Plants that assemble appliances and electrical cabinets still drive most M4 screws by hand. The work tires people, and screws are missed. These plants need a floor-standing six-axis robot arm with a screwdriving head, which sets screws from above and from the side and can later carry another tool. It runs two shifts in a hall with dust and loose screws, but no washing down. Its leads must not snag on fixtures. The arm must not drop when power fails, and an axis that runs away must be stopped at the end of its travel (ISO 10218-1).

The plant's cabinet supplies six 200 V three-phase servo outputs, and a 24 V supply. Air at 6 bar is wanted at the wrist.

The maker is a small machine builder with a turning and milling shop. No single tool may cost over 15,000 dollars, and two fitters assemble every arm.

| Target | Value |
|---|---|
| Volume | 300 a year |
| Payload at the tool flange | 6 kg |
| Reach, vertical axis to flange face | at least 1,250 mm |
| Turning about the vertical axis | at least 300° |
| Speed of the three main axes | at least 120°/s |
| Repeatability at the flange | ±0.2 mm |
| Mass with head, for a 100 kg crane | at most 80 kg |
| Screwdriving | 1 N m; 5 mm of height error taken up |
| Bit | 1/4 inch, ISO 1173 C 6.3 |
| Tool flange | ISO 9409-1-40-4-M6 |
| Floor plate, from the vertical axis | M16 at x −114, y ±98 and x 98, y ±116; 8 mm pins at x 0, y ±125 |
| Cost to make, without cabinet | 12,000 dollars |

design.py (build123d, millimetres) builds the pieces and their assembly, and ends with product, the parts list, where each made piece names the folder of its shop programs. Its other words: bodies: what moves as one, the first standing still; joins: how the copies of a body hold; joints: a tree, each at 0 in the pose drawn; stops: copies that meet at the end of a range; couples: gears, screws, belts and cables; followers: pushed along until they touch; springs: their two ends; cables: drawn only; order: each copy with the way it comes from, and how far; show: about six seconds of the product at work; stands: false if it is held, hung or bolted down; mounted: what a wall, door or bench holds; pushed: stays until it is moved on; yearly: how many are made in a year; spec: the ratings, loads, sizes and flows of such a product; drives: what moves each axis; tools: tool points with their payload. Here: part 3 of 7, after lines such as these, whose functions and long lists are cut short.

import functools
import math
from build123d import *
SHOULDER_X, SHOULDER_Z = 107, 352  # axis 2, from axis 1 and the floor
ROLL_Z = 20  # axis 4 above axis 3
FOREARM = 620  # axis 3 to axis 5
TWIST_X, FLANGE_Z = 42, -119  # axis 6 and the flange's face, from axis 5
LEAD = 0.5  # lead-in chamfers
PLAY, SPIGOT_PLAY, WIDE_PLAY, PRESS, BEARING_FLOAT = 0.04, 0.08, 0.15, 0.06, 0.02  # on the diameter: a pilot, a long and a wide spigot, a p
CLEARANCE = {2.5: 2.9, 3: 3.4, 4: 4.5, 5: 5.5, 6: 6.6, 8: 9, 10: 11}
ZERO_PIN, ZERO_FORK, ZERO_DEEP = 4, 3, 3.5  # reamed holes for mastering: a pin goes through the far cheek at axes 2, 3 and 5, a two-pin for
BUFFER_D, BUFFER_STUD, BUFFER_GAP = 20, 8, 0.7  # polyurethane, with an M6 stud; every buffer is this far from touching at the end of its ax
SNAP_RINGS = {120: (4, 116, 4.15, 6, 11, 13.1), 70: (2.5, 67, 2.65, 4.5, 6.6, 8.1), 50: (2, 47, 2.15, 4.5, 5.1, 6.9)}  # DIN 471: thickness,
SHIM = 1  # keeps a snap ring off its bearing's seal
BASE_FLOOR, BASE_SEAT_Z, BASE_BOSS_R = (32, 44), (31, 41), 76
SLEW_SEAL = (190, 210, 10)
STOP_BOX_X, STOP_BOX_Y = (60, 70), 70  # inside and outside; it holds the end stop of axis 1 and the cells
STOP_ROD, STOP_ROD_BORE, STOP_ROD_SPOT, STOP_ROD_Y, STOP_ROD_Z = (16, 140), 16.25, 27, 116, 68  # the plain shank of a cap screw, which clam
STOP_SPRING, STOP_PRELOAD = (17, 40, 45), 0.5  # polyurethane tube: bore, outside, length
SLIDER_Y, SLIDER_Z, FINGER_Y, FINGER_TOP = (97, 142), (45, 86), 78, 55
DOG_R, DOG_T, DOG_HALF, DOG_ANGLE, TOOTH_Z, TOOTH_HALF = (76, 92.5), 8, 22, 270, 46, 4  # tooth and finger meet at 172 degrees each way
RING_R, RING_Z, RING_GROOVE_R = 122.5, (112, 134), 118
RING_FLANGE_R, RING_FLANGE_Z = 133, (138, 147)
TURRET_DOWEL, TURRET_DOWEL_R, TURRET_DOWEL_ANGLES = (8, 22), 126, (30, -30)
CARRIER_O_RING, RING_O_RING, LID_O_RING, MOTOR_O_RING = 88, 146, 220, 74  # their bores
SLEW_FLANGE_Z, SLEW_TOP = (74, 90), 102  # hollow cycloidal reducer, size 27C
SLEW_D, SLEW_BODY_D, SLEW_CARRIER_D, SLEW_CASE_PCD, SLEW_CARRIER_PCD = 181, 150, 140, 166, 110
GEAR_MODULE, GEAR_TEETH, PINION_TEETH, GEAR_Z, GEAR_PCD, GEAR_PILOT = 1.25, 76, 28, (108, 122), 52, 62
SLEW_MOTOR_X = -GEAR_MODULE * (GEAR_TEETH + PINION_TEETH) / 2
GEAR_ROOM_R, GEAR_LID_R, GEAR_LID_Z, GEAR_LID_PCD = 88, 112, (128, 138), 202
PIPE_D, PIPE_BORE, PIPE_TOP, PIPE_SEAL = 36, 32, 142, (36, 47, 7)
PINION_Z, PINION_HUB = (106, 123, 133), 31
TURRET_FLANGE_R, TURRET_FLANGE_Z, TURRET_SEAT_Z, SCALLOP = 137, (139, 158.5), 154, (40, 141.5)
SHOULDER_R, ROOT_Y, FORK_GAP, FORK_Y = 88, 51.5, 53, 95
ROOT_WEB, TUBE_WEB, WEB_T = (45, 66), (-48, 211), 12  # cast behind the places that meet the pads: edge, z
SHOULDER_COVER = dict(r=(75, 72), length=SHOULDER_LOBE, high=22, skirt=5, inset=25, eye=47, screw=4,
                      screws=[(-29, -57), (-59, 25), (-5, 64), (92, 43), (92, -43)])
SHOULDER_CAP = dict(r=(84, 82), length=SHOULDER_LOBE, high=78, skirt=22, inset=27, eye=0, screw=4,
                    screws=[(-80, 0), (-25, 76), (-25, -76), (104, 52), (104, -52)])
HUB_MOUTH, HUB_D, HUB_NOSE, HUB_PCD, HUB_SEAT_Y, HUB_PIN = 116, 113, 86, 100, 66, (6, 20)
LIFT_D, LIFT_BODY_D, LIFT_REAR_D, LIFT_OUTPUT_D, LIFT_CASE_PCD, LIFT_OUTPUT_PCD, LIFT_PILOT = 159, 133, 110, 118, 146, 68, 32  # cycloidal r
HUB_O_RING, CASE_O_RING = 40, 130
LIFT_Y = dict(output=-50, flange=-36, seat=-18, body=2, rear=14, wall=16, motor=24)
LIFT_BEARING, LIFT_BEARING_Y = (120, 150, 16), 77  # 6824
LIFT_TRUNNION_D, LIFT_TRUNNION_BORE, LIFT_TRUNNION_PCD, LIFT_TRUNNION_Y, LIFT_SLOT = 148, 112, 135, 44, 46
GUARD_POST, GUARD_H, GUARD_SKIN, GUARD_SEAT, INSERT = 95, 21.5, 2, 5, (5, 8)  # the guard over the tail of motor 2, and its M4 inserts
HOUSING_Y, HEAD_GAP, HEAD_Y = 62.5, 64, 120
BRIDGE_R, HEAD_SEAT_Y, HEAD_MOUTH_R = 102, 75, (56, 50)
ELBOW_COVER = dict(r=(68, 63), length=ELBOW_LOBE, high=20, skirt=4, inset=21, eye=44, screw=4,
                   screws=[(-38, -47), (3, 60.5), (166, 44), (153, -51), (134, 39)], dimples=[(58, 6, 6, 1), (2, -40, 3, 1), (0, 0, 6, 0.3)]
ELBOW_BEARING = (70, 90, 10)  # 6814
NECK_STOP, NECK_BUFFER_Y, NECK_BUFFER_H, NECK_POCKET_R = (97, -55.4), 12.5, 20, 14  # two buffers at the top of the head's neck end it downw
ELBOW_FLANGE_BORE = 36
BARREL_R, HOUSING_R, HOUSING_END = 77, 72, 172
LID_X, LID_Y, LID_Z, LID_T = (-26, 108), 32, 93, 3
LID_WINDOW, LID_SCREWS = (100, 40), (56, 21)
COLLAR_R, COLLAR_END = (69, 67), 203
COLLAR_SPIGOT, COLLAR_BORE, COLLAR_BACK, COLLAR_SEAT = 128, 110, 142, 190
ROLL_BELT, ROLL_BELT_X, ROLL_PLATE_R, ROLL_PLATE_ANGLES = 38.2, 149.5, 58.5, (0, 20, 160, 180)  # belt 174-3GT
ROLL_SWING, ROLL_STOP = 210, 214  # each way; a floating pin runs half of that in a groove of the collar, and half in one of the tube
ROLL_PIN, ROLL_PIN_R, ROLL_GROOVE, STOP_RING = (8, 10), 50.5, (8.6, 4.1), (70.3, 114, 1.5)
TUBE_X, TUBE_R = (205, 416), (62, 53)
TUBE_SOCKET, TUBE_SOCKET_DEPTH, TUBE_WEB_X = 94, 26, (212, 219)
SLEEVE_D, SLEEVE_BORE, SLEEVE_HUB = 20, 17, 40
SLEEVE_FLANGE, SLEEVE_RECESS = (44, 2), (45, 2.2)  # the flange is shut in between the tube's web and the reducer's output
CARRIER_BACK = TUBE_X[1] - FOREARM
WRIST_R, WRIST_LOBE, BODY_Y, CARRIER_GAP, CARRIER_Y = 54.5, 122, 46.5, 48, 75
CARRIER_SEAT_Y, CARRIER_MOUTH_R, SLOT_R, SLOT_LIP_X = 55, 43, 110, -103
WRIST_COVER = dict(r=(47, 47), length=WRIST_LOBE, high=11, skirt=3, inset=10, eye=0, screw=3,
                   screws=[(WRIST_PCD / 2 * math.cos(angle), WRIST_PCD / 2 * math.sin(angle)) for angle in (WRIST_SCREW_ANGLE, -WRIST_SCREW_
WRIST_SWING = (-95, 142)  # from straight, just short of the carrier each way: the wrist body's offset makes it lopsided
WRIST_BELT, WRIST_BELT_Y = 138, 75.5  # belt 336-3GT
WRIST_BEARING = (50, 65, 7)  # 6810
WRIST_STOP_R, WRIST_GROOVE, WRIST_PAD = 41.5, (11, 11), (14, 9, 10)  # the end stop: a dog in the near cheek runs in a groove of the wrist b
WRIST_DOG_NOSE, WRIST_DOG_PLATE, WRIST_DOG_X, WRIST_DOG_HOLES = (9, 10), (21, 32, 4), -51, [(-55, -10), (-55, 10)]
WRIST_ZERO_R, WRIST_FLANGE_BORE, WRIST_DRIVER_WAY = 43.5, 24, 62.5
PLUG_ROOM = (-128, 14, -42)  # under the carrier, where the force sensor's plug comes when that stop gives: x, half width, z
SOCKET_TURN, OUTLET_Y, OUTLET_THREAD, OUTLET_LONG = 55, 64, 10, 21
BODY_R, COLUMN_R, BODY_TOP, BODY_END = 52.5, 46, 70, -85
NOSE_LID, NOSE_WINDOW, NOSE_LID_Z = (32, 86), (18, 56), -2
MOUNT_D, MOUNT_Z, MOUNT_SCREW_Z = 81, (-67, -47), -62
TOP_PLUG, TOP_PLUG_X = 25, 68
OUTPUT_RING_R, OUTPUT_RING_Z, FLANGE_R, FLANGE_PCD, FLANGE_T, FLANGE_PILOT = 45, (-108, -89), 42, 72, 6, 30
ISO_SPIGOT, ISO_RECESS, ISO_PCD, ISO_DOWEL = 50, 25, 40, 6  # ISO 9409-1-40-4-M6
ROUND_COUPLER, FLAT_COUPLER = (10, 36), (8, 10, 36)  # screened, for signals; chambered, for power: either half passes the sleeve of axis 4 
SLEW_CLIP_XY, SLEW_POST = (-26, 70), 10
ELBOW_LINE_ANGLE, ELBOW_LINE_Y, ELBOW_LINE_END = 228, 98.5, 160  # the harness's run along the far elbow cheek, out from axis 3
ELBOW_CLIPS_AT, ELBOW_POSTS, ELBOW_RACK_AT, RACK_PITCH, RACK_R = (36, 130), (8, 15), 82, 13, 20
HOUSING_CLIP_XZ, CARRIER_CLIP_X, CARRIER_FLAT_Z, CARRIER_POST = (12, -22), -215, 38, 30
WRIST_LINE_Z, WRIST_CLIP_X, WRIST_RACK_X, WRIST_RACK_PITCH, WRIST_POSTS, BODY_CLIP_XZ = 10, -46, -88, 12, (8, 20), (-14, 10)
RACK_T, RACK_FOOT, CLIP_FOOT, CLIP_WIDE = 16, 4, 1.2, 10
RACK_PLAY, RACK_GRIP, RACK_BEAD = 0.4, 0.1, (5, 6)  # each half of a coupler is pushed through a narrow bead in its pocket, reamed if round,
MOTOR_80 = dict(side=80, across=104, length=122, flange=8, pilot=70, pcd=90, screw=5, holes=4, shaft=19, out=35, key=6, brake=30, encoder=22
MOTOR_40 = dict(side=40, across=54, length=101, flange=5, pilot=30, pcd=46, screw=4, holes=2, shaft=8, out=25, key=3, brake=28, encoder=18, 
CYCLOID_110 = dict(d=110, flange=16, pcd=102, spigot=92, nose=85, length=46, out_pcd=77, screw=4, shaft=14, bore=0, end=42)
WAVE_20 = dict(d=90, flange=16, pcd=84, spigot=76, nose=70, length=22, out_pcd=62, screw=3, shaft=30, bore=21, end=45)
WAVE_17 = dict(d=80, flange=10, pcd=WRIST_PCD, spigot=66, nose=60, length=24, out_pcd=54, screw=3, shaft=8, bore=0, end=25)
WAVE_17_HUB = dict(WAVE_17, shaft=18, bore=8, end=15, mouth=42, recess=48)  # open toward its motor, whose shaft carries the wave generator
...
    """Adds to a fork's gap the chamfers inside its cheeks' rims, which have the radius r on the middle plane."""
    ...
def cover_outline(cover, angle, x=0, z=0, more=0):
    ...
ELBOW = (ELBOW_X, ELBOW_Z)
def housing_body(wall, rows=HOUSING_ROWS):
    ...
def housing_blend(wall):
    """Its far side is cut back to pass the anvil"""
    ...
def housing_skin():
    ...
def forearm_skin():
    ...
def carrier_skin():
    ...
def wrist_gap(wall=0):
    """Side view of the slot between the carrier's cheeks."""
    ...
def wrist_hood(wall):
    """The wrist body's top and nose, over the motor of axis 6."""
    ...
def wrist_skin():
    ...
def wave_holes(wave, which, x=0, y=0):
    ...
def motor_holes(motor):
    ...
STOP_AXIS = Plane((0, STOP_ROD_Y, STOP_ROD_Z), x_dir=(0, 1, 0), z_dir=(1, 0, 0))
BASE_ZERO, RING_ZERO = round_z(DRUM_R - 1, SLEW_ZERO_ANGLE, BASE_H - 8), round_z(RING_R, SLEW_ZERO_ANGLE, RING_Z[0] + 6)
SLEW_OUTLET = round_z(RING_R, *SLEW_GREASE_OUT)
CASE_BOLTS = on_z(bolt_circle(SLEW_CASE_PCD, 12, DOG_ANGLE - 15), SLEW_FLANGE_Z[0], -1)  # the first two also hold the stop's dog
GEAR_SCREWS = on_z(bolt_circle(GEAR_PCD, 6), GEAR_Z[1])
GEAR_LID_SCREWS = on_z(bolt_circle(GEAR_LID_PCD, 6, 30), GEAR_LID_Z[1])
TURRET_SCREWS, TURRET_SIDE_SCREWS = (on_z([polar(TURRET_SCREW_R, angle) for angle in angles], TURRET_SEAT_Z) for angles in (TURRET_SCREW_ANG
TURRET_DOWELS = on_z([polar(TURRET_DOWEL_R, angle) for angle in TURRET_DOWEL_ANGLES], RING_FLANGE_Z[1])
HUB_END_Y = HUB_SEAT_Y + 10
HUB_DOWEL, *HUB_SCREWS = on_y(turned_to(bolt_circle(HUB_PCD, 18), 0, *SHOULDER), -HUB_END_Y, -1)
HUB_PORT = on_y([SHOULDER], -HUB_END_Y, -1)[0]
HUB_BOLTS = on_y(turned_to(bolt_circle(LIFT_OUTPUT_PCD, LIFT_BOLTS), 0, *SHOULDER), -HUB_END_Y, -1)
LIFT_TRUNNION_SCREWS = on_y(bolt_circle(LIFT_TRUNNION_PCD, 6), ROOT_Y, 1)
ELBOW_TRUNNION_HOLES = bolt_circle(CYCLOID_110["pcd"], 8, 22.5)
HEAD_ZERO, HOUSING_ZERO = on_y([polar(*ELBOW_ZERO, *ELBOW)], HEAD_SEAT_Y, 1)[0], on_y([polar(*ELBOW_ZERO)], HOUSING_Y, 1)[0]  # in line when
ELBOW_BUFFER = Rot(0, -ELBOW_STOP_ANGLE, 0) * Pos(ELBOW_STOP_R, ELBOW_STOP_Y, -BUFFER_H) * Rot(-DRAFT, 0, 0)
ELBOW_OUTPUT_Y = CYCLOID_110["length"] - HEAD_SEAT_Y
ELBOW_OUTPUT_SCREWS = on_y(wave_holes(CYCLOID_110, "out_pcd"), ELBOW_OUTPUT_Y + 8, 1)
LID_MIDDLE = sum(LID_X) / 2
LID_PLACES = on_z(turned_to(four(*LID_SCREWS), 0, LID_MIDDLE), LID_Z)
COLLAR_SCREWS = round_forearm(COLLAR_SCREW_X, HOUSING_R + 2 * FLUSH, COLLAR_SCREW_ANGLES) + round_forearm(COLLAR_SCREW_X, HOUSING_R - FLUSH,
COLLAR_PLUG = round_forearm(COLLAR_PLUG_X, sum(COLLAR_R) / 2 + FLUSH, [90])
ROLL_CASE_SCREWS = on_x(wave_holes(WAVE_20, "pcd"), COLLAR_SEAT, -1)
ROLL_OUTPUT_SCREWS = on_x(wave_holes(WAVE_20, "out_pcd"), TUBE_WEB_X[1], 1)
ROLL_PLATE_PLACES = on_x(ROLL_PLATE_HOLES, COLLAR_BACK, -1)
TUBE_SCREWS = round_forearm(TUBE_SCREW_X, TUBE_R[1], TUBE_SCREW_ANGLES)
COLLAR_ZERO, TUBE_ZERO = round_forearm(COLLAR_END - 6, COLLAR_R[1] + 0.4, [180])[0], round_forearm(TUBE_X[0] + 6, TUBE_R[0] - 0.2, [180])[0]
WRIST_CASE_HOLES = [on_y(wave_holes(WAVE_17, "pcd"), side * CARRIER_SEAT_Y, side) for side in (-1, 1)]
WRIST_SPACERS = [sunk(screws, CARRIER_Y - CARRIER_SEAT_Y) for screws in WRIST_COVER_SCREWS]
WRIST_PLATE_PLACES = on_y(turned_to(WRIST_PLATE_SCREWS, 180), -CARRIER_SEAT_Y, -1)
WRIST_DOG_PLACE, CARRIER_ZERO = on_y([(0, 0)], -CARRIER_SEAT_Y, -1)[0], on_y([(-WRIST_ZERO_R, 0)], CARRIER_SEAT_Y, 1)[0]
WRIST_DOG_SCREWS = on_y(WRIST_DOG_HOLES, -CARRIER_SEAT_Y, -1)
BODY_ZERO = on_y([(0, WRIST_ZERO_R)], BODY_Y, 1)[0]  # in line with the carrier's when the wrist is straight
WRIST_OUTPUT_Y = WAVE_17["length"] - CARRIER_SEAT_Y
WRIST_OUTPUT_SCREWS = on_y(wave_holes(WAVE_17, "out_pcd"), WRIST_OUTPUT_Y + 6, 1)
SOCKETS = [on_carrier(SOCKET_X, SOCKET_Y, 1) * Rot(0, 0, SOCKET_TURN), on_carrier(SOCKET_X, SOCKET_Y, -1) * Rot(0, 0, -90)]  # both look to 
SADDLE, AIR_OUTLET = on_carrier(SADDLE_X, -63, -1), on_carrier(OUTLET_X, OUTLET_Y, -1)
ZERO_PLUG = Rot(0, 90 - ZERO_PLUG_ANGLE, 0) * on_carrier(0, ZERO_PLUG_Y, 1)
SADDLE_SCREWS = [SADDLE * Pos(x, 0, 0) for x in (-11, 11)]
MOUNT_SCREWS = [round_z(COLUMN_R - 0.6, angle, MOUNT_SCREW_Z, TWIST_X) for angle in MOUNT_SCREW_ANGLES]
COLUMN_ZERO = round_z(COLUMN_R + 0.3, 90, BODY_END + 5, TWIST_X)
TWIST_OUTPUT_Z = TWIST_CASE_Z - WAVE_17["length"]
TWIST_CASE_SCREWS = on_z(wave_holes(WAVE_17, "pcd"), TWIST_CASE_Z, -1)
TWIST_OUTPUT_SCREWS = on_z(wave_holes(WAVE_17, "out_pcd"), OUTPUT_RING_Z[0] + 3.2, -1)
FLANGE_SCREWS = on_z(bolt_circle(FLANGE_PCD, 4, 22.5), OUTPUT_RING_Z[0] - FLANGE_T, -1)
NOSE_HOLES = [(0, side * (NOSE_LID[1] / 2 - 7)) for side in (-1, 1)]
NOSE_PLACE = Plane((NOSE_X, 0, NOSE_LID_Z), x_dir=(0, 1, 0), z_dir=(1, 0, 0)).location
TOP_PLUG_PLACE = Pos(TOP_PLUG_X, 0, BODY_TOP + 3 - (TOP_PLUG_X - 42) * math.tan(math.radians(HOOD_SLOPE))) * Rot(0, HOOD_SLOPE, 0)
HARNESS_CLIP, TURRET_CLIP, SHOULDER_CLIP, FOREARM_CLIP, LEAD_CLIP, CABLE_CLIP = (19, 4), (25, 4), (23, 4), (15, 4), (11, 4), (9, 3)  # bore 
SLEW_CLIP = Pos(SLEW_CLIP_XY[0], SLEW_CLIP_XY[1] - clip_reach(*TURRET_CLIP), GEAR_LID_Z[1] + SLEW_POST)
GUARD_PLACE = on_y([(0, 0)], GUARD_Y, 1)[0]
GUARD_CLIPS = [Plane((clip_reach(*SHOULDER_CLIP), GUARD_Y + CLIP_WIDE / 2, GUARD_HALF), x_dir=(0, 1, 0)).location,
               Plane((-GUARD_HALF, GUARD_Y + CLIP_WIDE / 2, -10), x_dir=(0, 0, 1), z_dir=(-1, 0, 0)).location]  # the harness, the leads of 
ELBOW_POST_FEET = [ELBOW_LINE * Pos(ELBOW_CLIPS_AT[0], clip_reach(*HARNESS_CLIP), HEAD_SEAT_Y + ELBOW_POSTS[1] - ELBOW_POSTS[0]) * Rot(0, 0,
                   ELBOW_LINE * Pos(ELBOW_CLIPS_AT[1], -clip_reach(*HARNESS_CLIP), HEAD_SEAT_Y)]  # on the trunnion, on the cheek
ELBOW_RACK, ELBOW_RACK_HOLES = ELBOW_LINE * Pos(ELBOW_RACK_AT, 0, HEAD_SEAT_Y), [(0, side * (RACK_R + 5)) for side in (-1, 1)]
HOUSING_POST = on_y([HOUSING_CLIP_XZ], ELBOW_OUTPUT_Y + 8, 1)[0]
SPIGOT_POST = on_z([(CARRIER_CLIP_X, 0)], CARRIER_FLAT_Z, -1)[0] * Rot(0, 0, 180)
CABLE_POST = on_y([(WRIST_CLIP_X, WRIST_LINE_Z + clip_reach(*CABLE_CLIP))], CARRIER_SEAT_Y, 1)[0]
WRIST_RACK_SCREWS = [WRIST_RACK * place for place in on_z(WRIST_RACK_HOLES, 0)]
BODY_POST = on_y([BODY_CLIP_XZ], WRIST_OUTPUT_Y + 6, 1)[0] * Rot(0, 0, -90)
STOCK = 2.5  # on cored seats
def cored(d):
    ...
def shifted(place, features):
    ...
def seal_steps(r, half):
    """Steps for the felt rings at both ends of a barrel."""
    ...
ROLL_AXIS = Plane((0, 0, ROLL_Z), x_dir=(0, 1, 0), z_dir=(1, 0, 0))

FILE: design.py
@functools.cache
def housing_room():
    with BuildPart() as room:
        add(housing_body(5))
        housing_blend(5)
        rod(2 * (BARREL_R - 5), 7 - HOUSING_Y, HOUSING_Y - 7, ALONG_Y)
        rod(CYCLOID_110["nose"] + 12, -HOUSING_Y, ELBOW_OUTPUT_Y + 10, ALONG_Y, Mode.SUBTRACT)
        rod(ELBOW_BEARING[1] + 12, HOUSING_Y - 17, HOUSING_Y, ALONG_Y, Mode.SUBTRACT)
        rod(cored(CYCLOID_110["nose"]), -HOUSING_Y, ELBOW_OUTPUT_Y - 2, ALONG_Y)
        rod(ELBOW_FLANGE_BORE, -HOUSING_Y, 0, ALONG_Y)
        across(box_outline(WEB_T - 4, 30, 3, NECK_STOP[0], NECK_STOP[1]), -HOUSING_Y, HOUSING_Y, Mode.SUBTRACT)  # a rib behind the place that meets the neck's buffers
        rod(cored(CYCLOID_110["nose"]) + 2, 0, HOUSING_Y, ALONG_Y)
        lathe([(0, 134), (COLLAR_SPIGOT / 2 - STOCK, 134), (80, 120), (80, HOUSING_END + 1), (0, HOUSING_END + 1)], ROLL_AXIS, Mode.SUBTRACT)
        rod(cored(COLLAR_SPIGOT) - 0.2, 130, HOUSING_END, ROLL_AXIS)
        upright(box_outline(*LID_WINDOW, 12, LID_MIDDLE), 70, LID_Z)
    return room.part


def make_elbow_housing():
    with BuildPart() as housing:
        add(housing_skin())
        add(housing_room(), mode=Mode.SUBTRACT)
        seat(on_y([(0, 0)], -HOUSING_Y, -1)[0], (CYCLOID_110["nose"], ELBOW_OUTPUT_Y + HOUSING_Y))
        seat(on_y([(0, 0)], HOUSING_Y, 1)[0], (ELBOW_BEARING[1] + BEARING_FLOAT, ELBOW_BEARING[2] + 2), (CYCLOID_110["nose"] + 1, 18, PLAIN))
        rod(CYCLOID_110["nose"] + 0.6, ELBOW_OUTPUT_Y + 8, ELBOW_OUTPUT_Y + 11, ALONG_Y, Mode.SUBTRACT)
        seal_steps(BARREL_R, HOUSING_Y)
        cleared(ELBOW_OUTPUT_SCREWS, 4, 9)
        seat(on_x([(0, ROLL_Z)], HOUSING_END, 1)[0], (COLLAR_SPIGOT, 42))
        countersunk(shifted(Pos(0, 0, ROLL_Z), COLLAR_SCREWS), 5, 10)
        tapped(LID_PLACES, 4, 13, through=True)
        tapped([ELBOW_BUFFER], 6, BUFFER_STUD + 2)
        tapped([HOUSING_POST], 4, 8, through=True)
        pointed([HOUSING_ZERO], ZERO_PIN, ZERO_DEEP)
    return housing.part


def forearm_bore():
    """The cored inside of the forearm tube, as (r, x)."""
    (x0, x1), (r0, r1), socket = TUBE_X, TUBE_R, TUBE_SOCKET / 2 - 2
    return [(0, x0), (SLEEVE_HUB / 2 - 2, x0), (SLEEVE_HUB / 2 - 2, TUBE_WEB_X[1] + 2), (31, TUBE_WEB_X[1] + 2), (34.5, TUBE_WEB_X[1] + 0.3), (42, TUBE_WEB_X[0] + 1), (r0 - 5.5, TUBE_WEB_X[0] + 1, 4),
            (r1 - 3.2, x1 - TUBE_SOCKET_DEPTH - 14), (socket, x1 - TUBE_SOCKET_DEPTH - 2), (socket, x1), (0, x1)]


def roll_track():
    """End view of the grooves for the stop pin of axis 4."""
    return pin_track(ROLL_PIN_R, ROLL_GROOVE[0], ROLL_PIN[0], -ROLL_STOP / 2, ROLL_STOP / 2)


SLEEVE_SEAT_X = TUBE_WEB_X[0] + SLEEVE_RECESS[1]


def make_forearm_tube():
    with BuildPart() as tube:
        add(forearm_skin())
        lathe(forearm_bore(), ALONG_X, Mode.SUBTRACT, rounded=True)
        seat(on_x([(0, 0)], TUBE_X[0], -1)[0], (WAVE_20["nose"], TUBE_WEB_X[0] - TUBE_X[0]), (SLEEVE_RECESS[0], SLEEVE_SEAT_X - TUBE_X[0], PLAIN), (SLEEVE_HUB, 17))
        seat(on_x([(0, 0)], TUBE_X[1], 1)[0], (TUBE_SOCKET, TUBE_SOCKET_DEPTH + 12))
        lathe([(TUBE_R[0] - SEAL_LIP, TUBE_X[0]), (TUBE_R[0] + 1, TUBE_X[0]), (TUBE_R[0] + 1, TUBE_X[0] + SEAL_STEP), (TUBE_R[0] - SEAL_LIP, TUBE_X[0] + SEAL_STEP)], ALONG_X, Mode.SUBTRACT)
        rod(WAVE_20["nose"] + 0.4, TUBE_WEB_X[1], TUBE_WEB_X[1] + 3, ALONG_X, Mode.SUBTRACT)
        cleared(ROLL_OUTPUT_SCREWS, 3, 8)
        countersunk(TUBE_SCREWS, 4, 8)
        along(roll_track(), TUBE_X[0], TUBE_X[0] + ROLL_GROOVE[1], Mode.SUBTRACT)
        pointed([TUBE_ZERO], ZERO_FORK, ZERO_DEEP)
    return tube.part


def dog_nose(play=0):
    """Side view of the nose of the stop dog of axis 5."""
    return box_outline(WRIST_DOG_NOSE[0] + play, WRIST_DOG_NOSE[1] + play, 2.5, -WRIST_STOP_R)


def carrier_mouth(more=0):
    return oval(CARRIER_MOUTH_R + more, CARRIER_MOUTH_R + more, WRIST_LOBE, 180)


def plug_room(wall=0):
    x, z = PLUG_ROOM[0] - wall, PLUG_ROOM[2] + wall
    return outline([(x - 4, -WRIST_R - 5), (x, z, 4 + wall), (SLOT_LIP_X + 10, z), (SLOT_LIP_X + 10, -WRIST_R - 5)])


CARRIER_SPIGOT_X = CARRIER_BACK - TUBE_SOCKET_DEPTH + 2


@functools.cache
def carrier_room():
    with BuildPart() as room:
        lathe([(0, CARRIER_SPIGOT_X), (40, CARRIER_SPIGOT_X), (40, CARRIER_BACK + 3), (47, CARRIER_BACK + 14), (46.5, -130), (0, -130)], ALONG_X)
        upright(box_outline(2 * TUBE_SOCKET_DEPTH, 40, 0, CARRIER_SPIGOT_X), CARRIER_FLAT_Z, WRIST_R, Mode.SUBTRACT)  # a flat for the clip's post
        across(disc(WRIST_R - 5, -WRIST_LOBE), -CARRIER_GAP + 0.5, CARRIER_GAP - 0.5)
        across(box_outline(60, 2 * WRIST_R - 11, 0, 25 - WRIST_LOBE), -CARRIER_GAP + 1, CARRIER_GAP - 1)
        across(wrist_gap(5), -CARRIER_GAP, CARRIER_GAP, Mode.SUBTRACT)
        across(plug_room(5), -PLUG_ROOM[1] - 5, PLUG_ROOM[1] + 5, Mode.SUBTRACT)
        for side in (-1, 1):
            across(carrier_mouth(-1.5), side * (CARRIER_SEAT_Y + 2), side * CARRIER_Y)
        across(box_outline(MOTOR_40["side"] + 5, MOTOR_40["side"] + 3, 8, -WRIST_BELT - 0.5), -CARRIER_SEAT_Y - 3, CARRIER_SEAT_Y + 3)
        rod(cored(WAVE_17["spigot"]), -CARRIER_SEAT_Y - 3, CARRIER_SEAT_Y + 3, ALONG_Y)
        across(wrist_gap(), -CARRIER_GAP, CARRIER_GAP)
        across(plug_room(), -PLUG_ROOM[1], PLUG_ROOM[1])
        fork_leads(WRIST_R + 0.8, CARRIER_GAP, -88, 176)
    return room.part


def make_wrist_carrier():
    with BuildPart() as carrier:
        add(carrier_skin())
        lathe([(0, CARRIER_SPIGOT_X), ((TUBE_SOCKET - PLAY) / 2, CARRIER_SPIGOT_X, 2 * LEAD), ((TUBE_SOCKET - PLAY) / 2, CARRIER_BACK), (0, CARRIER_BACK)], ALONG_X)
        add(carrier_room(), mode=Mode.SUBTRACT)
        for side, holes, spacers in zip((-1, 1), WRIST_CASE_HOLES, WRIST_SPACERS):
            across(carrier_mouth(), side * CARRIER_SEAT_Y, side * CARRIER_Y, Mode.SUBTRACT)
            seat(on_y([(0, 0)], side * CARRIER_SEAT_Y, side)[0], (WAVE_17["spigot"], 8))
            tapped(holes + spacers[2:], 3, 8.5, through=True)
        tapped(WRIST_PLATE_PLACES + WRIST_RACK_SCREWS + [CABLE_POST], 3, 8.5, through=True)
        tapped(WRIST_DOG_SCREWS, 4, 8.5, through=True)
        tapped([SPIGOT_POST], 4, 10, through=True)
        tapped(shifted(Pos(-FOREARM, 0, 0), TUBE_SCREWS), 4, 14, through=True)
        drilled(SOCKETS, 12, 8, above=1)  # M12 x 1.5
        tapped(SADDLE_SCREWS, 3, 12, through=True, above=1)
        tapped([ZERO_PLUG], 3, 7, above=1)
        drilled([AIR_OUTLET], OUTLET_THREAD, 12)  # M10 x 1
        across(dog_nose(SPIGOT_PLAY), -CARRIER_SEAT_Y, -CARRIER_GAP, Mode.SUBTRACT)
        drilled([CARRIER_ZERO], ZERO_PIN, CARRIER_SEAT_Y - CARRIER_GAP)
    return carrier.part


TWIST_AXIS = Plane((TWIST_X, 0, 0))


@functools.cache
def wrist_room():
    with BuildPart() as room:
        add(wrist_hood(5))
        rod(2 * COLUMN_R - 11, MOUNT_Z[1] + 5, 0, TWIST_AXIS)
        rod(2 * BODY_R - 10, 7 - BODY_Y, BODY_Y - 7, ALONG_Y)
        rod(2 * BODY_R - 4, -BODY_Y, WRIST_GROOVE[1] + 4 - BODY_Y, ALONG_Y, Mode.SUBTRACT)
        upright(box_outline(200, 200, 0, 140), -100, MOUNT_Z[1] + 5, Mode.SUBTRACT)
        rod(WAVE_17["nose"] + 10, -BODY_Y, WRIST_OUTPUT_Y + 8, ALONG_Y, Mode.SUBTRACT)
        rod(WRIST_BEARING[1] + 10, BODY_Y - 12, BODY_Y, ALONG_Y, Mode.SUBTRACT)
        rod(WAVE_17["nose"] - 4, -BODY_Y, WRIST_OUTPUT_Y - 2, ALONG_Y)
        rod(WRIST_FLANGE_BORE, -BODY_Y, 0, ALONG_Y)
        rod(WAVE_17["nose"] - 3, 0, BODY_Y, ALONG_Y)
        rod(MOUNT_D - 5, BODY_END, MOUNT_Z[1] + 6, TWIST_AXIS)
    return room.part


WRIST_PAD_FACE = WRIST_DOG_NOSE[1] / 2 + BUFFER_GAP / 2  # from the dog's middle
WRIST_PAD_END = math.degrees((WRIST_PAD_FACE + WRIST_PAD[0]) / WRIST_STOP_R)


def wrist_track():
    """Side view of the groove for the stop dog of axis 5 and its two pads."""
    return pin_track(WRIST_STOP_R, WRIST_GROOVE[0], 0, 90 + WRIST_SWING[0] - WRIST_PAD_END, 90 + WRIST_SWING[1] + WRIST_PAD_END)

def make_wrist_body():
    with BuildPart() as body:
        add(wrist_skin())
        add(wrist_room(), mode=Mode.SUBTRACT)
        seat(on_y([(0, 0)], -BODY_Y, -1)[0], (WAVE_17["nose"], WRIST_OUTPUT_Y + BODY_Y))
        seat(on_y([(0, 0)], BODY_Y, 1)[0], (WRIST_BEARING[1] + BEARING_FLOAT, WRIST_BEARING[2] + 1.5), (WRIST_DRIVER_WAY, 13, PLAIN))
        rod(WAVE_17["nose"] + 0.6, WRIST_OUTPUT_Y + 6, WRIST_OUTPUT_Y + 9, ALONG_Y, Mode.SUBTRACT)
        seal_steps(BODY_R, BODY_Y)
        cleared(WRIST_OUTPUT_SCREWS, 3, 7)
        tapped([BODY_POST], 3, 6, through=True)
        seat(on_z([(TWIST_X, 0)], BODY_END, -1)[0], (MOUNT_D, MOUNT_Z[1] - BODY_END))
        countersunk(MOUNT_SCREWS, 4, 7)
        extrude(Plane(NOSE_PLACE) * box_outline(*NOSE_WINDOW, 6), -7, mode=Mode.SUBTRACT)
        tapped(shifted(NOSE_PLACE, on_z(NOSE_HOLES, 0)), 3, 6, through=True)
        drilled([TOP_PLUG_PLACE], TOP_PLUG, 7, above=1)
        across(wrist_track(), -BODY_Y, WRIST_GROOVE[1] - BODY_Y, Mode.SUBTRACT)
        pointed([BODY_ZERO], ZERO_PIN, ZERO_DEEP)
        pointed([COLUMN_ZERO], ZERO_FORK, ZERO_DEEP)
    return body.part


# ======== Covers ========

COVER_WALL, COVER_SEAT = 2.5, 3  # the screws' heads bear this far above the rim


def cover(sizes):
    """An oval dish on z = 0: skirt, cone and flat top, with a well for each screw."""
    high, inset, skirt, m = sizes["high"], sizes["inset"], sizes["skirt"], sizes["screw"]
    slope = math.atan2(high - skirt, inset)
    wells = on_z(sizes["screws"], COVER_SEAT)
    with BuildPart() as part:
        upright(cover_outline(sizes, 0), 0, skirt, taper=1)
        extrude(part.faces().sort_by(Axis.Z)[-1], high - skirt, taper=90 - math.degrees(slope))
        with BuildPart(mode=Mode.SUBTRACT) as room:
            knee = skirt - COVER_WALL * math.tan(math.pi / 4 - slope / 2)
            upright(cover_outline(sizes, 0, more=-COVER_WALL), 0, knee, taper=1)
            extrude(room.faces().sort_by(Axis.Z)[-1], high - COVER_WALL - knee, taper=90 - math.degrees(slope))
            bore_all(wells, [(0, -COVER_SEAT), (m + 2.2, -COVER_SEAT), (m + 2.7 + high / 100, high), (0, high)])
        bore_all(wells, [(0, high), (m + 0.5 + high / 100, high), (m + 0.2, 0), (CLEARANCE[m] / 2, 0), (CLEARANCE[m] / 2, -COVER_SEAT), (0, -COVER_SEAT)])
        if sizes["eye"]:
            lathe([(sizes["eye"] - 1.2, high + 1), (sizes["eye"] - 0.6, high - 0.7), (sizes["eye"], high - 0.7), (sizes["eye"] + 0.5, high + 1)], mode=Mode.SUBTRACT)
        for s, t, d, deep in sizes.get("dimples", []):
            bore_all(on_z([(s, t)], high), [(0, 1), (d / 2 + 0.1, 1), (d / 2, -deep), (0, -deep)])
    return part.part


def make_shoulder_cover():
    return cover(SHOULDER_COVER)


def make_shoulder_cap():
    return cover(SHOULDER_CAP)


def make_elbow_cover():
    return cover(ELBOW_COVER)


def make_wrist_cover():
    return cover(WRIST_COVER)


def cover_place(angle, y, x=0, z=0):
    way = polar(1, angle)
    return Plane((x, y, z), x_dir=(way[0], 0, way[1]), z_dir=(0, math.copysign(1, y), 0)).location


# ======== Turned pieces: profiles are (r, z), a third number is a chamfer ========

def fit(d, play=PLAY):
    """The radius of a pilot that slips into a seat of diameter d."""
    return (d - play) / 2


SLEW_RING = [(SLEW_BODY_D / 2, SLEW_FLANGE_Z[1], LEAD), (SLEW_SEAL[0] / 2, SLEW_FLANGE_Z[1], 1.5), (SLEW_SEAL[0] / 2, RING_Z[0]), (RING_R, RING_Z[0], LEAD), (RING_R, RING_Z[1]),
             (RING_GROOVE_R, RING_Z[1]), (RING_GROOVE_R, RING_FLANGE_Z[0]), (fit(2 * RING_FLANGE_R, WIDE_PLAY), RING_FLANGE_Z[0]), (fit(2 * RING_FLANGE_R, WIDE_PLAY), RING_FLANGE_Z[1], 1),
             (GEAR_LID_R, RING_FLANGE_Z[1], 1), (GEAR_LID_R, GEAR_LID_Z[0]), (GEAR_ROOM_R, GEAR_LID_Z[0], LEAD), (GEAR_ROOM_R, PINION_Z[0] - 2), (SLEW_BODY_D / 2, PINION_Z[0] - 2)]


def make_axis_1_ring():
    with BuildPart() as ring:
        lathe(SLEW_RING)
        tapped(sunk(CASE_BOLTS, SLEW_FLANGE_Z[1] - SLEW_FLANGE_Z[0]), 8, 14, through=True)
        tapped(sunk(GEAR_LID_SCREWS, GEAR_LID_Z[1] - GEAR_LID_Z[0]), 5, 11)
        tapped(sunk(TURRET_SCREWS + TURRET_SIDE_SCREWS, TURRET_SEAT_Z - RING_FLANGE_Z[1]), 6, RING_FLANGE_Z[1] - RING_FLANGE_Z[0], through=True)
        drilled(TURRET_DOWELS, TURRET_DOWEL[0], RING_FLANGE_Z[1] - RING_FLANGE_Z[0])
        grease_ports([SLEW_OUTLET], RING_R - GEAR_ROOM_R + 1)
        pointed([RING_ZERO], ZERO_FORK, ZERO_DEEP)
    return ring.part


LID_GROOVE = pilot_groove(fit(2 * GEAR_LID_R, WIDE_PLAY), sum(GEAR_LID_Z) / 2)
GEAR_LID = [(PIPE_D / 2 + 2, GEAR_LID_Z[0]), (fit(2 * GEAR_LID_R, WIDE_PLAY), GEAR_LID_Z[0], 1), *LID_GROOVE, (fit(2 * GEAR_LID_R, WIDE_PLAY), GEAR_LID_Z[1], LEAD),
            (PIPE_SEAL[1] / 2, GEAR_LID_Z[1], LEAD), (PIPE_SEAL[1] / 2, GEAR_LID_Z[1] - PIPE_SEAL[2]), (PIPE_D / 2 + 2, GEAR_LID_Z[1] - PIPE_SEAL[2])]
SLEW_MOTOR = on_z([(SLEW_MOTOR_X, 0)], GEAR_LID_Z[1], -1)[0]


def make_gear_lid():
    with BuildPart() as lid:
        lathe(GEAR_LID)
        seat(Pos(SLEW_MOTOR_X, 0, GEAR_LID_Z[1]), (MOTOR_80["pilot"], 11))
        tapped(on_z(turned_to(motor_holes(MOTOR_80), 0, SLEW_MOTOR_X), GEAR_LID_Z[1]), 5, 10, through=True)
        cleared(GEAR_LID_SCREWS, 5, 10)
        face_groove(Pos(SLEW_MOTOR_X, 0, GEAR_LID_Z[1]), MOTOR_O_RING)
        tapped(sunk([SLEW_CLIP], SLEW_POST), 4, 10, through=True)
    return lid.part


CABLE_PIPE = [(PIPE_BORE / 2, BASE_SEAT_Z[0] - 3, 1), (PIPE_D / 2 + 2, BASE_SEAT_Z[0] - 3), (PIPE_D / 2 + 2, BASE_SEAT_Z[0]), ((PIPE_D + PRESS) / 2, BASE_SEAT_Z[0]),
              ((PIPE_D + PRESS) / 2, BASE_SEAT_Z[1]), (fit(PIPE_D), BASE_SEAT_Z[1] + 1), (fit(PIPE_D), PIPE_TOP, 0.8), (PIPE_BORE / 2, PIPE_TOP, 0.8)]


def turned(profile):
    with BuildPart() as part:
        lathe(profile)
    return part.part


def make_cable_pipe():
    return turned(CABLE_PIPE)


BACKLASH = 0.08


def gear_outline(teeth):
    """Involute teeth of 20 degrees, with a tooth on +x."""
    pitch = GEAR_MODULE * teeth / 2
    base, root, tip = pitch * math.cos(math.radians(20)), pitch - 1.25 * GEAR_MODULE, pitch + GEAR_MODULE
    involute = lambda r: math.sqrt(r * r - base * base) / base - math.acos(base / r)
    half = lambda r: math.degrees((math.pi * GEAR_MODULE / 2 - BACKLASH) / (2 * pitch) + involute(pitch) - involute(max(r, base)))
    flank = [root, (root + tip) / 2, tip]
    with BuildSketch() as sketch:
        with BuildLine():
            for k in range(teeth):
                at = 360 * k / teeth
                ThreePointArc(*[polar(r, at - half(r)) for r in flank])
                Line(polar(tip, at - half(tip)), polar(tip, at + half(tip)))
                ThreePointArc(*[polar(r, at + half(r)) for r in flank])
                Line(polar(root, at + half(root)), polar(root, at + 360 / teeth - half(root)))
        make_face()
    return sketch.face()


def tip_radius(teeth):
    return GEAR_MODULE * (teeth + 2) / 2


def key_height(shaft, key):
    """How far a DIN 6885 key reaches from the shaft's axis."""
    return shaft / 2 + 0.4 * key


def keyway(shaft, key, z0, z1):
    upright(box_outline(key_height(shaft, key) + 0.3, key, 0, (key_height(shaft, key) + 0.3) / 2), z0, z1, Mode.SUBTRACT)


GEAR_HUB_Z = GEAR_Z[0] + 2
CENTRE_GEAR = [(GEAR_PILOT / 2, GEAR_Z[0], LEAD), (tip_radius(GEAR_TEETH), GEAR_Z[0]), (tip_radius(GEAR_TEETH), GEAR_Z[1]), (PIPE_D / 2 + 3, GEAR_Z[1], LEAD),
               (PIPE_D / 2 + 3, GEAR_HUB_Z), (GEAR_PILOT / 2, GEAR_HUB_Z)]
INPUT_GEAR = [(MOTOR_80["shaft"] / 2, PINION_Z[0]), (tip_radius(PINION_TEETH), PINION_Z[0]), (tip_radius(PINION_TEETH), PINION_Z[1]), (PINION_HUB / 2, PINION_Z[1]),
              (PINION_HUB / 2, PINION_Z[2], LEAD), (MOTOR_80["shaft"] / 2, PINION_Z[2], LEAD)]
PINION_SET_SCREW = on_y([(0, (PINION_Z[1] + PINION_Z[2]) / 2)], PINION_HUB / 2, 1)


def make_centre_gear():
    with BuildPart() as gear:
        lathe(CENTRE_GEAR)
        upright(gear_outline(GEAR_TEETH), *GEAR_Z, Mode.INTERSECT)
        cleared(GEAR_SCREWS, 4, 12)
    return gear.part


def make_input_gear():
    with BuildPart() as gear:
        lathe(INPUT_GEAR)
        upright(Rot(0, 0, 180 / PINION_TEETH) * gear_outline(PINION_TEETH), PINION_Z[0], PINION_Z[2], Mode.INTERSECT)
        keyway(MOTOR_80["shaft"], MOTOR_80["key"], PINION_Z[0], PINION_Z[2])
        tapped(PINION_SET_SCREW, 4, 7, through=True)
    return gear.part


HUB_NOSE_END = -LIFT_Y["output"]  # the hub's z is the distance from the arm's middle plane
SHOULDER_HUB = [(0, HUB_NOSE_END - 4), (fit(LIFT_PILOT), HUB_NOSE_END - 4, LEAD), (fit(LIFT_PILOT), HUB_NOSE_END), (fit(HUB_NOSE), HUB_NOSE_END, 1), (fit(HUB_NOSE), HUB_SEAT_Y),
                (HUB_D / 2, HUB_SEAT_Y), (HUB_D / 2, HUB_END_Y, LEAD), (0, HUB_END_Y)]
HUB_PLACE = Plane((SHOULDER_X, 0, SHOULDER_Z), x_dir=(1, 0, 0), z_dir=(0, -1, 0)).location


def make_shoulder_hub():
    with BuildPart() as hub:
        lathe(SHOULDER_HUB)
        cleared(shifted(HUB_PLACE.inverse(), HUB_SCREWS), 6, 10)
        cleared(shifted(HUB_PLACE.inverse(), HUB_BOLTS), 10, HUB_END_Y - HUB_NOSE_END)
        drilled([HUB_PLACE.inverse() * HUB_DOWEL], HUB_PIN[0], HUB_END_Y - HUB_SEAT_Y)
        face_groove(on_z([(0, 0)], HUB_NOSE_END, -1)[0], HUB_O_RING)
        grease_ports([HUB_PLACE.inverse() * HUB_PORT], HUB_END_Y - HUB_NOSE_END + 4)
    return hub.part


def journal_end(journal, z, way):
    """Profile points from a bearing's face at z on, that way: past the shim and the snap ring's groove to the end of its edge."""
    r, (_, groove, wide, edge, *_) = journal / 2, SNAP_RINGS[journal]
    near, far = z + way * SHIM, z + way * (SHIM + wide)
    return [(r, near), (groove / 2, near), (groove / 2, far), (r, far), (r, far + way * edge, 1)]


LIFT_END = journal_end(LIFT_BEARING[0], LIFT_BEARING_Y + LIFT_BEARING[2], 1)
SHOULDER_TRUNNION = [(LIFT_TRUNNION_BORE / 2, LIFT_TRUNNION_Y, LEAD), (fit(LIFT_TRUNNION_D), LIFT_TRUNNION_Y, LEAD), (fit(LIFT_TRUNNION_D), ROOT_Y, LEAD), (LIFT_BEARING[0] / 2 + 2.5, ROOT_Y),
                     (LIFT_BEARING[0] / 2 + 2.5, LIFT_BEARING_Y), (LIFT_BEARING[0] / 2, LIFT_BEARING_Y), *LIFT_END, (LIFT_TRUNNION_BORE / 2, LIFT_END[-1][1], 1.5)]


def make_shoulder_trunnion():
    with BuildPart() as trunnion:
        lathe(SHOULDER_TRUNNION)
        cleared(shifted(ALONG_Y.location.inverse(), LIFT_TRUNNION_SCREWS), 5, 8)
        upright(box_outline(LIFT_SLOT, 50, 0, 0, -60), LIFT_TRUNNION_Y, LIFT_BEARING_Y - 4, Mode.SUBTRACT)  # window for the harness
    return trunnion.part


def trunnion_profile(wave, bearing, flange, pilot, reach, bore):
    """A far cheek's trunnion: its flange lies on z = 0, and its bearing begins reach under it."""
    journal, end = bearing[0] / 2, journal_end(bearing[0], -reach - bearing[2], -1)[::-1]
    return [(bore / 2, end[0][1], 1.5), *end, (journal, -reach), (journal + 2, -reach), (journal + 2, -pilot),
            (fit(wave["spigot"]), -pilot, 1), (fit(wave["spigot"]), 0), (wave["d"] / 2, 0), (wave["d"] / 2, flange, LEAD), (bore / 2, flange, 2)]


ELBOW_BEARING_Y, WRIST_BEARING_Y = HOUSING_Y - 1.5, BODY_Y - 1  # their outer faces
ELBOW_TRUNNION_T, WRIST_TRUNNION_T = 7, 5
ELBOW_TRUNNION = trunnion_profile(CYCLOID_110, ELBOW_BEARING, ELBOW_TRUNNION_T, 9, HEAD_SEAT_Y - ELBOW_BEARING_Y, 60)
WRIST_TRUNNION = trunnion_profile(WAVE_17, WRIST_BEARING, WRIST_TRUNNION_T, 6, CARRIER_SEAT_Y - WRIST_BEARING_Y, 42)
ELBOW_JACKS, WRIST_JACKS = on_z(bolt_circle(CYCLOID_110["pcd"], 2), ELBOW_TRUNNION_T), on_z(bolt_circle(WAVE_17["pcd"], 2), WRIST_TRUNNION_T)  # two screws here push a trunnion out
TRUNNION_POST = on_y([ELBOW], HEAD_SEAT_Y, 1)[0].inverse() * ELBOW_POST_FEET[0]


def make_elbow_trunnion():
    with BuildPart() as trunnion:
        lathe(ELBOW_TRUNNION)
        cleared(on_z(ELBOW_TRUNNION_HOLES, ELBOW_TRUNNION_T), 4, ELBOW_TRUNNION_T)
        tapped(ELBOW_JACKS, 4, ELBOW_TRUNNION_T, through=True)
        tapped([TRUNNION_POST], 4, 8)
    return trunnion.part


def make_wrist_trunnion():
    with BuildPart() as trunnion:
        lathe(WRIST_TRUNNION)
        cleared(on_z(wave_holes(WAVE_17, "pcd"), WRIST_TRUNNION_T), 3, WRIST_TRUNNION_T)
        tapped(WRIST_JACKS, 3, WRIST_TRUNNION_T, through=True)
    return trunnion.part


FOREARM_COLLAR = [(COLLAR_BORE / 2, COLLAR_BACK, LEAD), (fit(COLLAR_SPIGOT, SPIGOT_PLAY), COLLAR_BACK, 1), (fit(COLLAR_SPIGOT, SPIGOT_PLAY), HOUSING_END), (COLLAR_R[0], HOUSING_END, 0.8), (COLLAR_R[1], COLLAR_END, 1),
                  (WAVE_20["spigot"] / 2, COLLAR_END), (WAVE_20["spigot"] / 2, COLLAR_SEAT, LEAD), (COLLAR_BORE / 2, COLLAR_SEAT)]
FORE_TO_Z = ALONG_X.location.inverse()  # lays the forearm's x along a turned piece's z

COLLAR_RELIEF, RELIEF_D, RELIEF_DEEP = FORE_TO_Z * on_x([polar(MOTOR_40["pcd"] / 2, 135, 0, ROLL_BELT)], COLLAR_BACK, -1)[0], 9, 1.5  # under the tip of a motor screw


def make_forearm_collar():
    with BuildPart() as collar:
        lathe(FOREARM_COLLAR)
        tapped(shifted(FORE_TO_Z, ROLL_CASE_SCREWS), 3, COLLAR_END - COLLAR_SEAT, through=True)
        tapped(shifted(FORE_TO_Z, ROLL_PLATE_PLACES), 3, 8)
        tapped(shifted(FORE_TO_Z, COLLAR_SCREWS), 5, 18, through=True)
        tapped(shifted(FORE_TO_Z, COLLAR_PLUG), 5, 8.5)
        drilled([COLLAR_RELIEF], RELIEF_D, RELIEF_DEEP)
        upright(roll_track(), COLLAR_END - ROLL_GROOVE[1], COLLAR_END, Mode.SUBTRACT)
        pointed([FORE_TO_Z * COLLAR_ZERO], ZERO_FORK, ZERO_DEEP)
    return collar.part


SLEEVE_BACK = COLLAR_SEAT - WAVE_20["end"] - 4
CABLE_SLEEVE = [(SLEEVE_BORE / 2, SLEEVE_BACK, 0.8), (SLEEVE_D / 2, SLEEVE_BACK), (SLEEVE_D / 2, SLEEVE_SEAT_X - SLEEVE_FLANGE[1]), (SLEEVE_FLANGE[0] / 2, SLEEVE_SEAT_X - SLEEVE_FLANGE[1]),
                (SLEEVE_FLANGE[0] / 2, SLEEVE_SEAT_X), ((SLEEVE_HUB + PRESS) / 2, SLEEVE_SEAT_X), ((SLEEVE_HUB + PRESS) / 2, TUBE_WEB_X[1] + 2, LEAD), (SLEEVE_BORE / 2, TUBE_WEB_X[1] + 2, 2)]


def make_cable_sleeve():
    return turned(CABLE_SLEEVE)


MOTOR_MOUNT = [(10, MOUNT_Z[0] - 2.5), (fit(WAVE_17_HUB["recess"]), MOUNT_Z[0] - 2.5, LEAD), (fit(WAVE_17_HUB["recess"]), MOUNT_Z[0]), (fit(MOUNT_D), MOUNT_Z[0], LEAD), (fit(MOUNT_D), MOUNT_Z[1], 2),
               (MOTOR_40["pilot"] / 2, MOUNT_Z[1], LEAD), (MOTOR_40["pilot"] / 2, MOUNT_Z[1] - 3.5), (10, MOUNT_Z[1] - 3.5)]
TWIST_MOTOR = on_z([(0, 0)], MOUNT_Z[1], -1)[0] * Rot(0, 0, 180)


def make_axis_6_mount():
    with BuildPart() as mount:
        lathe(MOTOR_MOUNT)
        tapped(sunk(TWIST_CASE_SCREWS, WAVE_17["flange"]), 3, 11)
        tapped(shifted(TWIST_MOTOR, on_z(motor_holes(MOTOR_40), 0, -1)), 4, 8)
        tapped(shifted(Pos(-TWIST_X, 0, 0), MOUNT_SCREWS), 4, 13)
    return mount.part


OUTPUT_RING = [(FLANGE_PILOT / 2, OUTPUT_RING_Z[0], LEAD), (OUTPUT_RING_R, OUTPUT_RING_Z[0], LEAD), (OUTPUT_RING_R, OUTPUT_RING_Z[1], LEAD), (MOUNT_D / 2 - 1, OUTPUT_RING_Z[1]),
               (MOUNT_D / 2 - 1, BODY_END + 2, LEAD), (WAVE_17["nose"] / 2, BODY_END + 2, LEAD), (WAVE_17["nose"] / 2, TWIST_OUTPUT_Z), (FLANGE_PILOT / 2, TWIST_OUTPUT_Z)]
RING_MARKS = [round_z(OUTPUT_RING_R, angle, sum(OUTPUT_RING_Z) / 2 - 1) for angle in (-72, -40, 90)]  # the last stands under the wrist body's at zero


def make_output_ring():
    with BuildPart() as ring:
        lathe(OUTPUT_RING)
        cleared(sunk(TWIST_OUTPUT_SCREWS, -3.2), 3, 8, head=3.2)
        tapped(sunk(FLANGE_SCREWS, FLANGE_T), 4, 7)
        pointed(RING_MARKS, ZERO_FORK, ZERO_DEEP)
    return ring.part


TOOL_FLANGE = [(ISO_RECESS / 2, FLANGE_Z, LEAD), (fit(ISO_SPIGOT), FLANGE_Z, LEAD), (fit(ISO_SPIGOT), OUTPUT_RING_Z[0] - FLANGE_T), (FLANGE_R, OUTPUT_RING_Z[0] - FLANGE_T, LEAD), (FLANGE_R, OUTPUT_RING_Z[0]),
               (fit(FLANGE_PILOT), OUTPUT_RING_Z[0]), (fit(FLANGE_PILOT), OUTPUT_RING_Z[0] + 3, LEAD), (0, OUTPUT_RING_Z[0] + 3), (0, FLANGE_Z + 6), (ISO_RECESS / 2, FLANGE_Z + 6)]
ISO_HOLES, ISO_DOWEL_XY = bolt_circle(ISO_PCD, 4, 45), (ISO_PCD / 2, 0)


def make_tool_flange():
    with BuildPart() as flange:
        lathe(TOOL_FLANGE)
        tapped(on_z(ISO_HOLES, FLANGE_Z, -1), 6, 12, through=True)
        drilled(on_z([ISO_DOWEL_XY], FLANGE_Z, -1), ISO_DOWEL, 7.6)
        countersunk(FLANGE_SCREWS, 4, FLANGE_T)
    return flange.part


# ======== The end stop of axis 1: a dog under the reducer's case drives a slider along a rod, into one of two polyurethane springs ========

SLIDER_X = STOP_BOX_X[0] - STOP_SPRING[2] + STOP_PRELOAD
DOG_BOLTS = sunk(CASE_BOLTS[:2], -DOG_T)


def dog_outline(half):
    return Rot(0, 0, DOG_ANGLE) * sector(*DOG_R, half)


def make_stop_dog():
    with BuildPart() as dog:
        upright(dog_outline(DOG_HALF), SLEW_FLANGE_Z[0] - DOG_T, SLEW_FLANGE_Z[0])
        upright(dog_outline(TOOTH_HALF), TOOTH_Z, SLEW_FLANGE_Z[0] - DOG_T)
        cleared(DOG_BOLTS, 8, DOG_T)
    return dog.part

def slider_plan(finger):
    """From above, with its finger or without; the finger's flanks point at axis 1."""
    (y0, y1), lean = SLIDER_Y, math.tan(math.radians(TOOTH_HALF))
    nose = [(-y0 * lean, y0, 4.5), (-FINGER_Y * lean, FINGER_Y, 1), (FINGER_Y * lean, FINGER_Y, 1), (y0 * lean, y0, 4.5)]
    return outline([(SLIDER_X, y0, 1), (SLIDER_X, y1, 1), (-SLIDER_X, y1, 1), (-SLIDER_X, y0, 1)] + nose * finger)


def make_stop_slider():
    """Its flat sole, just over the base's floor, keeps it from turning on the rod."""
    with BuildPart() as slider:
        upright(slider_plan(True), SLIDER_Z[0], FINGER_TOP)
        upright(slider_plan(False), FINGER_TOP, SLIDER_Z[1])
        rod(STOP_ROD_BORE, -SLIDER_X, SLIDER_X, STOP_AXIS, Mode.SUBTRACT)
    return slider.part


# ======== The end stop of axis 5 ========

WRIST_DOG_LONG = CARRIER_SEAT_Y - BODY_Y + WRIST_PAD[2]


def dog_plate():
    return box_outline(*WRIST_DOG_PLATE[:2], 3, WRIST_DOG_X)


def make_axis_5_stop_dog():
    """Its plate lies on z = 0, beside the reducer's flange; its nose fits a slot of the cheek."""
    with BuildPart() as dog:
        upright(dog_plate(), 0, WRIST_DOG_PLATE[2])
        upright(dog_nose(), -WRIST_DOG_LONG, 0)
        cleared(on_z(WRIST_DOG_HOLES, WRIST_DOG_PLATE[2]), 4, WRIST_DOG_PLATE[2])
    return dog.part


def make_axis_5_pad():
    """Drawn as it lies in the groove's end, with the dog on +x. 5 mm of its stroke take 4 J."""
    wide = WRIST_PAD[1]
    with BuildSketch() as sketch:
        add(pin_track(WRIST_STOP_R, WRIST_GROOVE[0], 0, -WRIST_PAD_END, WRIST_PAD_END))
        add(sector(WRIST_STOP_R - wide / 2, WRIST_STOP_R + wide / 2, 2 * WRIST_PAD_END), mode=Mode.INTERSECT)
        add(box_outline(2 * WRIST_STOP_R, WRIST_STOP_R, 0, WRIST_STOP_R, WRIST_PAD_FACE + WRIST_STOP_R / 2), mode=Mode.INTERSECT)
    return plate(sketch.face(), WRIST_PAD[2])


# ======== Printed pieces for the harness ========

def make_motor_guard():
    """It stands on four posts over the tail of motor 2, keeps the harness's bow off the encoder, and carries two clips."""
    side, holes = MOTOR_80["side"], on_z(motor_holes(MOTOR_80), GUARD_H)
    with BuildPart() as guard:
        upright(box_outline(side, side, 10), 0, GUARD_H)
        fillet(guard.edges().group_by(Axis.Z)[-1], 6)
        rod(ENCODER_SHARE * side + 2, 0, GUARD_H - GUARD_SKIN, mode=Mode.SUBTRACT)
        upright(box_outline(side / 2, side, 0, 0, side / 2), 0, GUARD_H - GUARD_SKIN, Mode.SUBTRACT)  # for the motor's plugs
        cleared(holes, 5, GUARD_H, head=GUARD_H - GUARD_SEAT)
        drilled(shifted(GUARD_PLACE.inverse(), GUARD_CLIPS), INSERT[0], INSERT[1] + 1)
    return guard.part


def coupler_section(flat, more=0):
    """Across the run; a flat coupler's width lies round the bundle."""
    return box_outline(FLAT_COUPLER[0] + more, FLAT_COUPLER[1] + more, 1 + more / 2) if flat else disc((ROUND_COUPLER[0] + more) / 2)


def rack(body, pockets, high, holes, m):
    """A block on z = 0 whose pockets run along x, with an ear for each screw."""
    with BuildPart() as part:
        along(body, -RACK_T / 2, RACK_T / 2)
        upright(box_outline(RACK_T, 2 * holes[1][1] + 2 * m + 2, 3), 0, RACK_FOOT)
        for r, angle, flat in pockets.values():
            place = pocket_place(r, angle, high)
            along(place * coupler_section(flat, -RACK_GRIP), -RACK_T / 2, RACK_T / 2, Mode.SUBTRACT)
            for ends in ((-RACK_T / 2, -RACK_BEAD[1]), (-RACK_BEAD[0], RACK_BEAD[0]), (RACK_BEAD[1], RACK_T / 2)):
                along(place * coupler_section(flat, RACK_PLAY), *ends, Mode.SUBTRACT)
        cleared(on_z(holes, RACK_FOOT), m, RACK_FOOT)
    return part.part


def pocket_place(r, angle, high):
    """In a rack's end view; angles count from straight up."""
    return Pos(0, high) * Rot(0, 0, 90 + angle) * Pos(r, 0)


ELBOW_RACK_H, WRIST_RACK_H = ELBOW_LINE_Y - HEAD_SEAT_Y, WRIST_POSTS[0] + CLIP_FOOT + CABLE_CLIP[0] / 2
ELBOW_POCKETS = {"tool": (RACK_PITCH, 0, False), "encoder 5": (RACK_PITCH, 60, False), "power 5": (RACK_PITCH, 120, True), "sensor": (RACK_PITCH, 180, False),
                 "power 6": (RACK_PITCH, 240, True), "encoder 6": (RACK_PITCH, 300, False), "air": (0, 0, False)}  # radius, angle, flat
WRIST_POCKETS = {"power 6": (WRIST_RACK_PITCH / 2, 90, True), "encoder 6": (WRIST_RACK_PITCH / 2, 270, False)}
RACK_NOTCHES = {"power 4": (RACK_R - 1, 30), "encoder 4": (RACK_R - 1, 330)}  # these two leads pass unbroken


def make_elbow_rack():
    body = (disc(RACK_R, 0, ELBOW_RACK_H) + box_outline(2 * RACK_R, ELBOW_RACK_H, 0, 0, ELBOW_RACK_H / 2)).face()
    notches = [pocket_place(*at, ELBOW_RACK_H) * oval(2.6, 2.6, 4) for at in RACK_NOTCHES.values()]
    return rack((body - notches).face(), ELBOW_POCKETS, ELBOW_RACK_H, ELBOW_RACK_HOLES, 4)
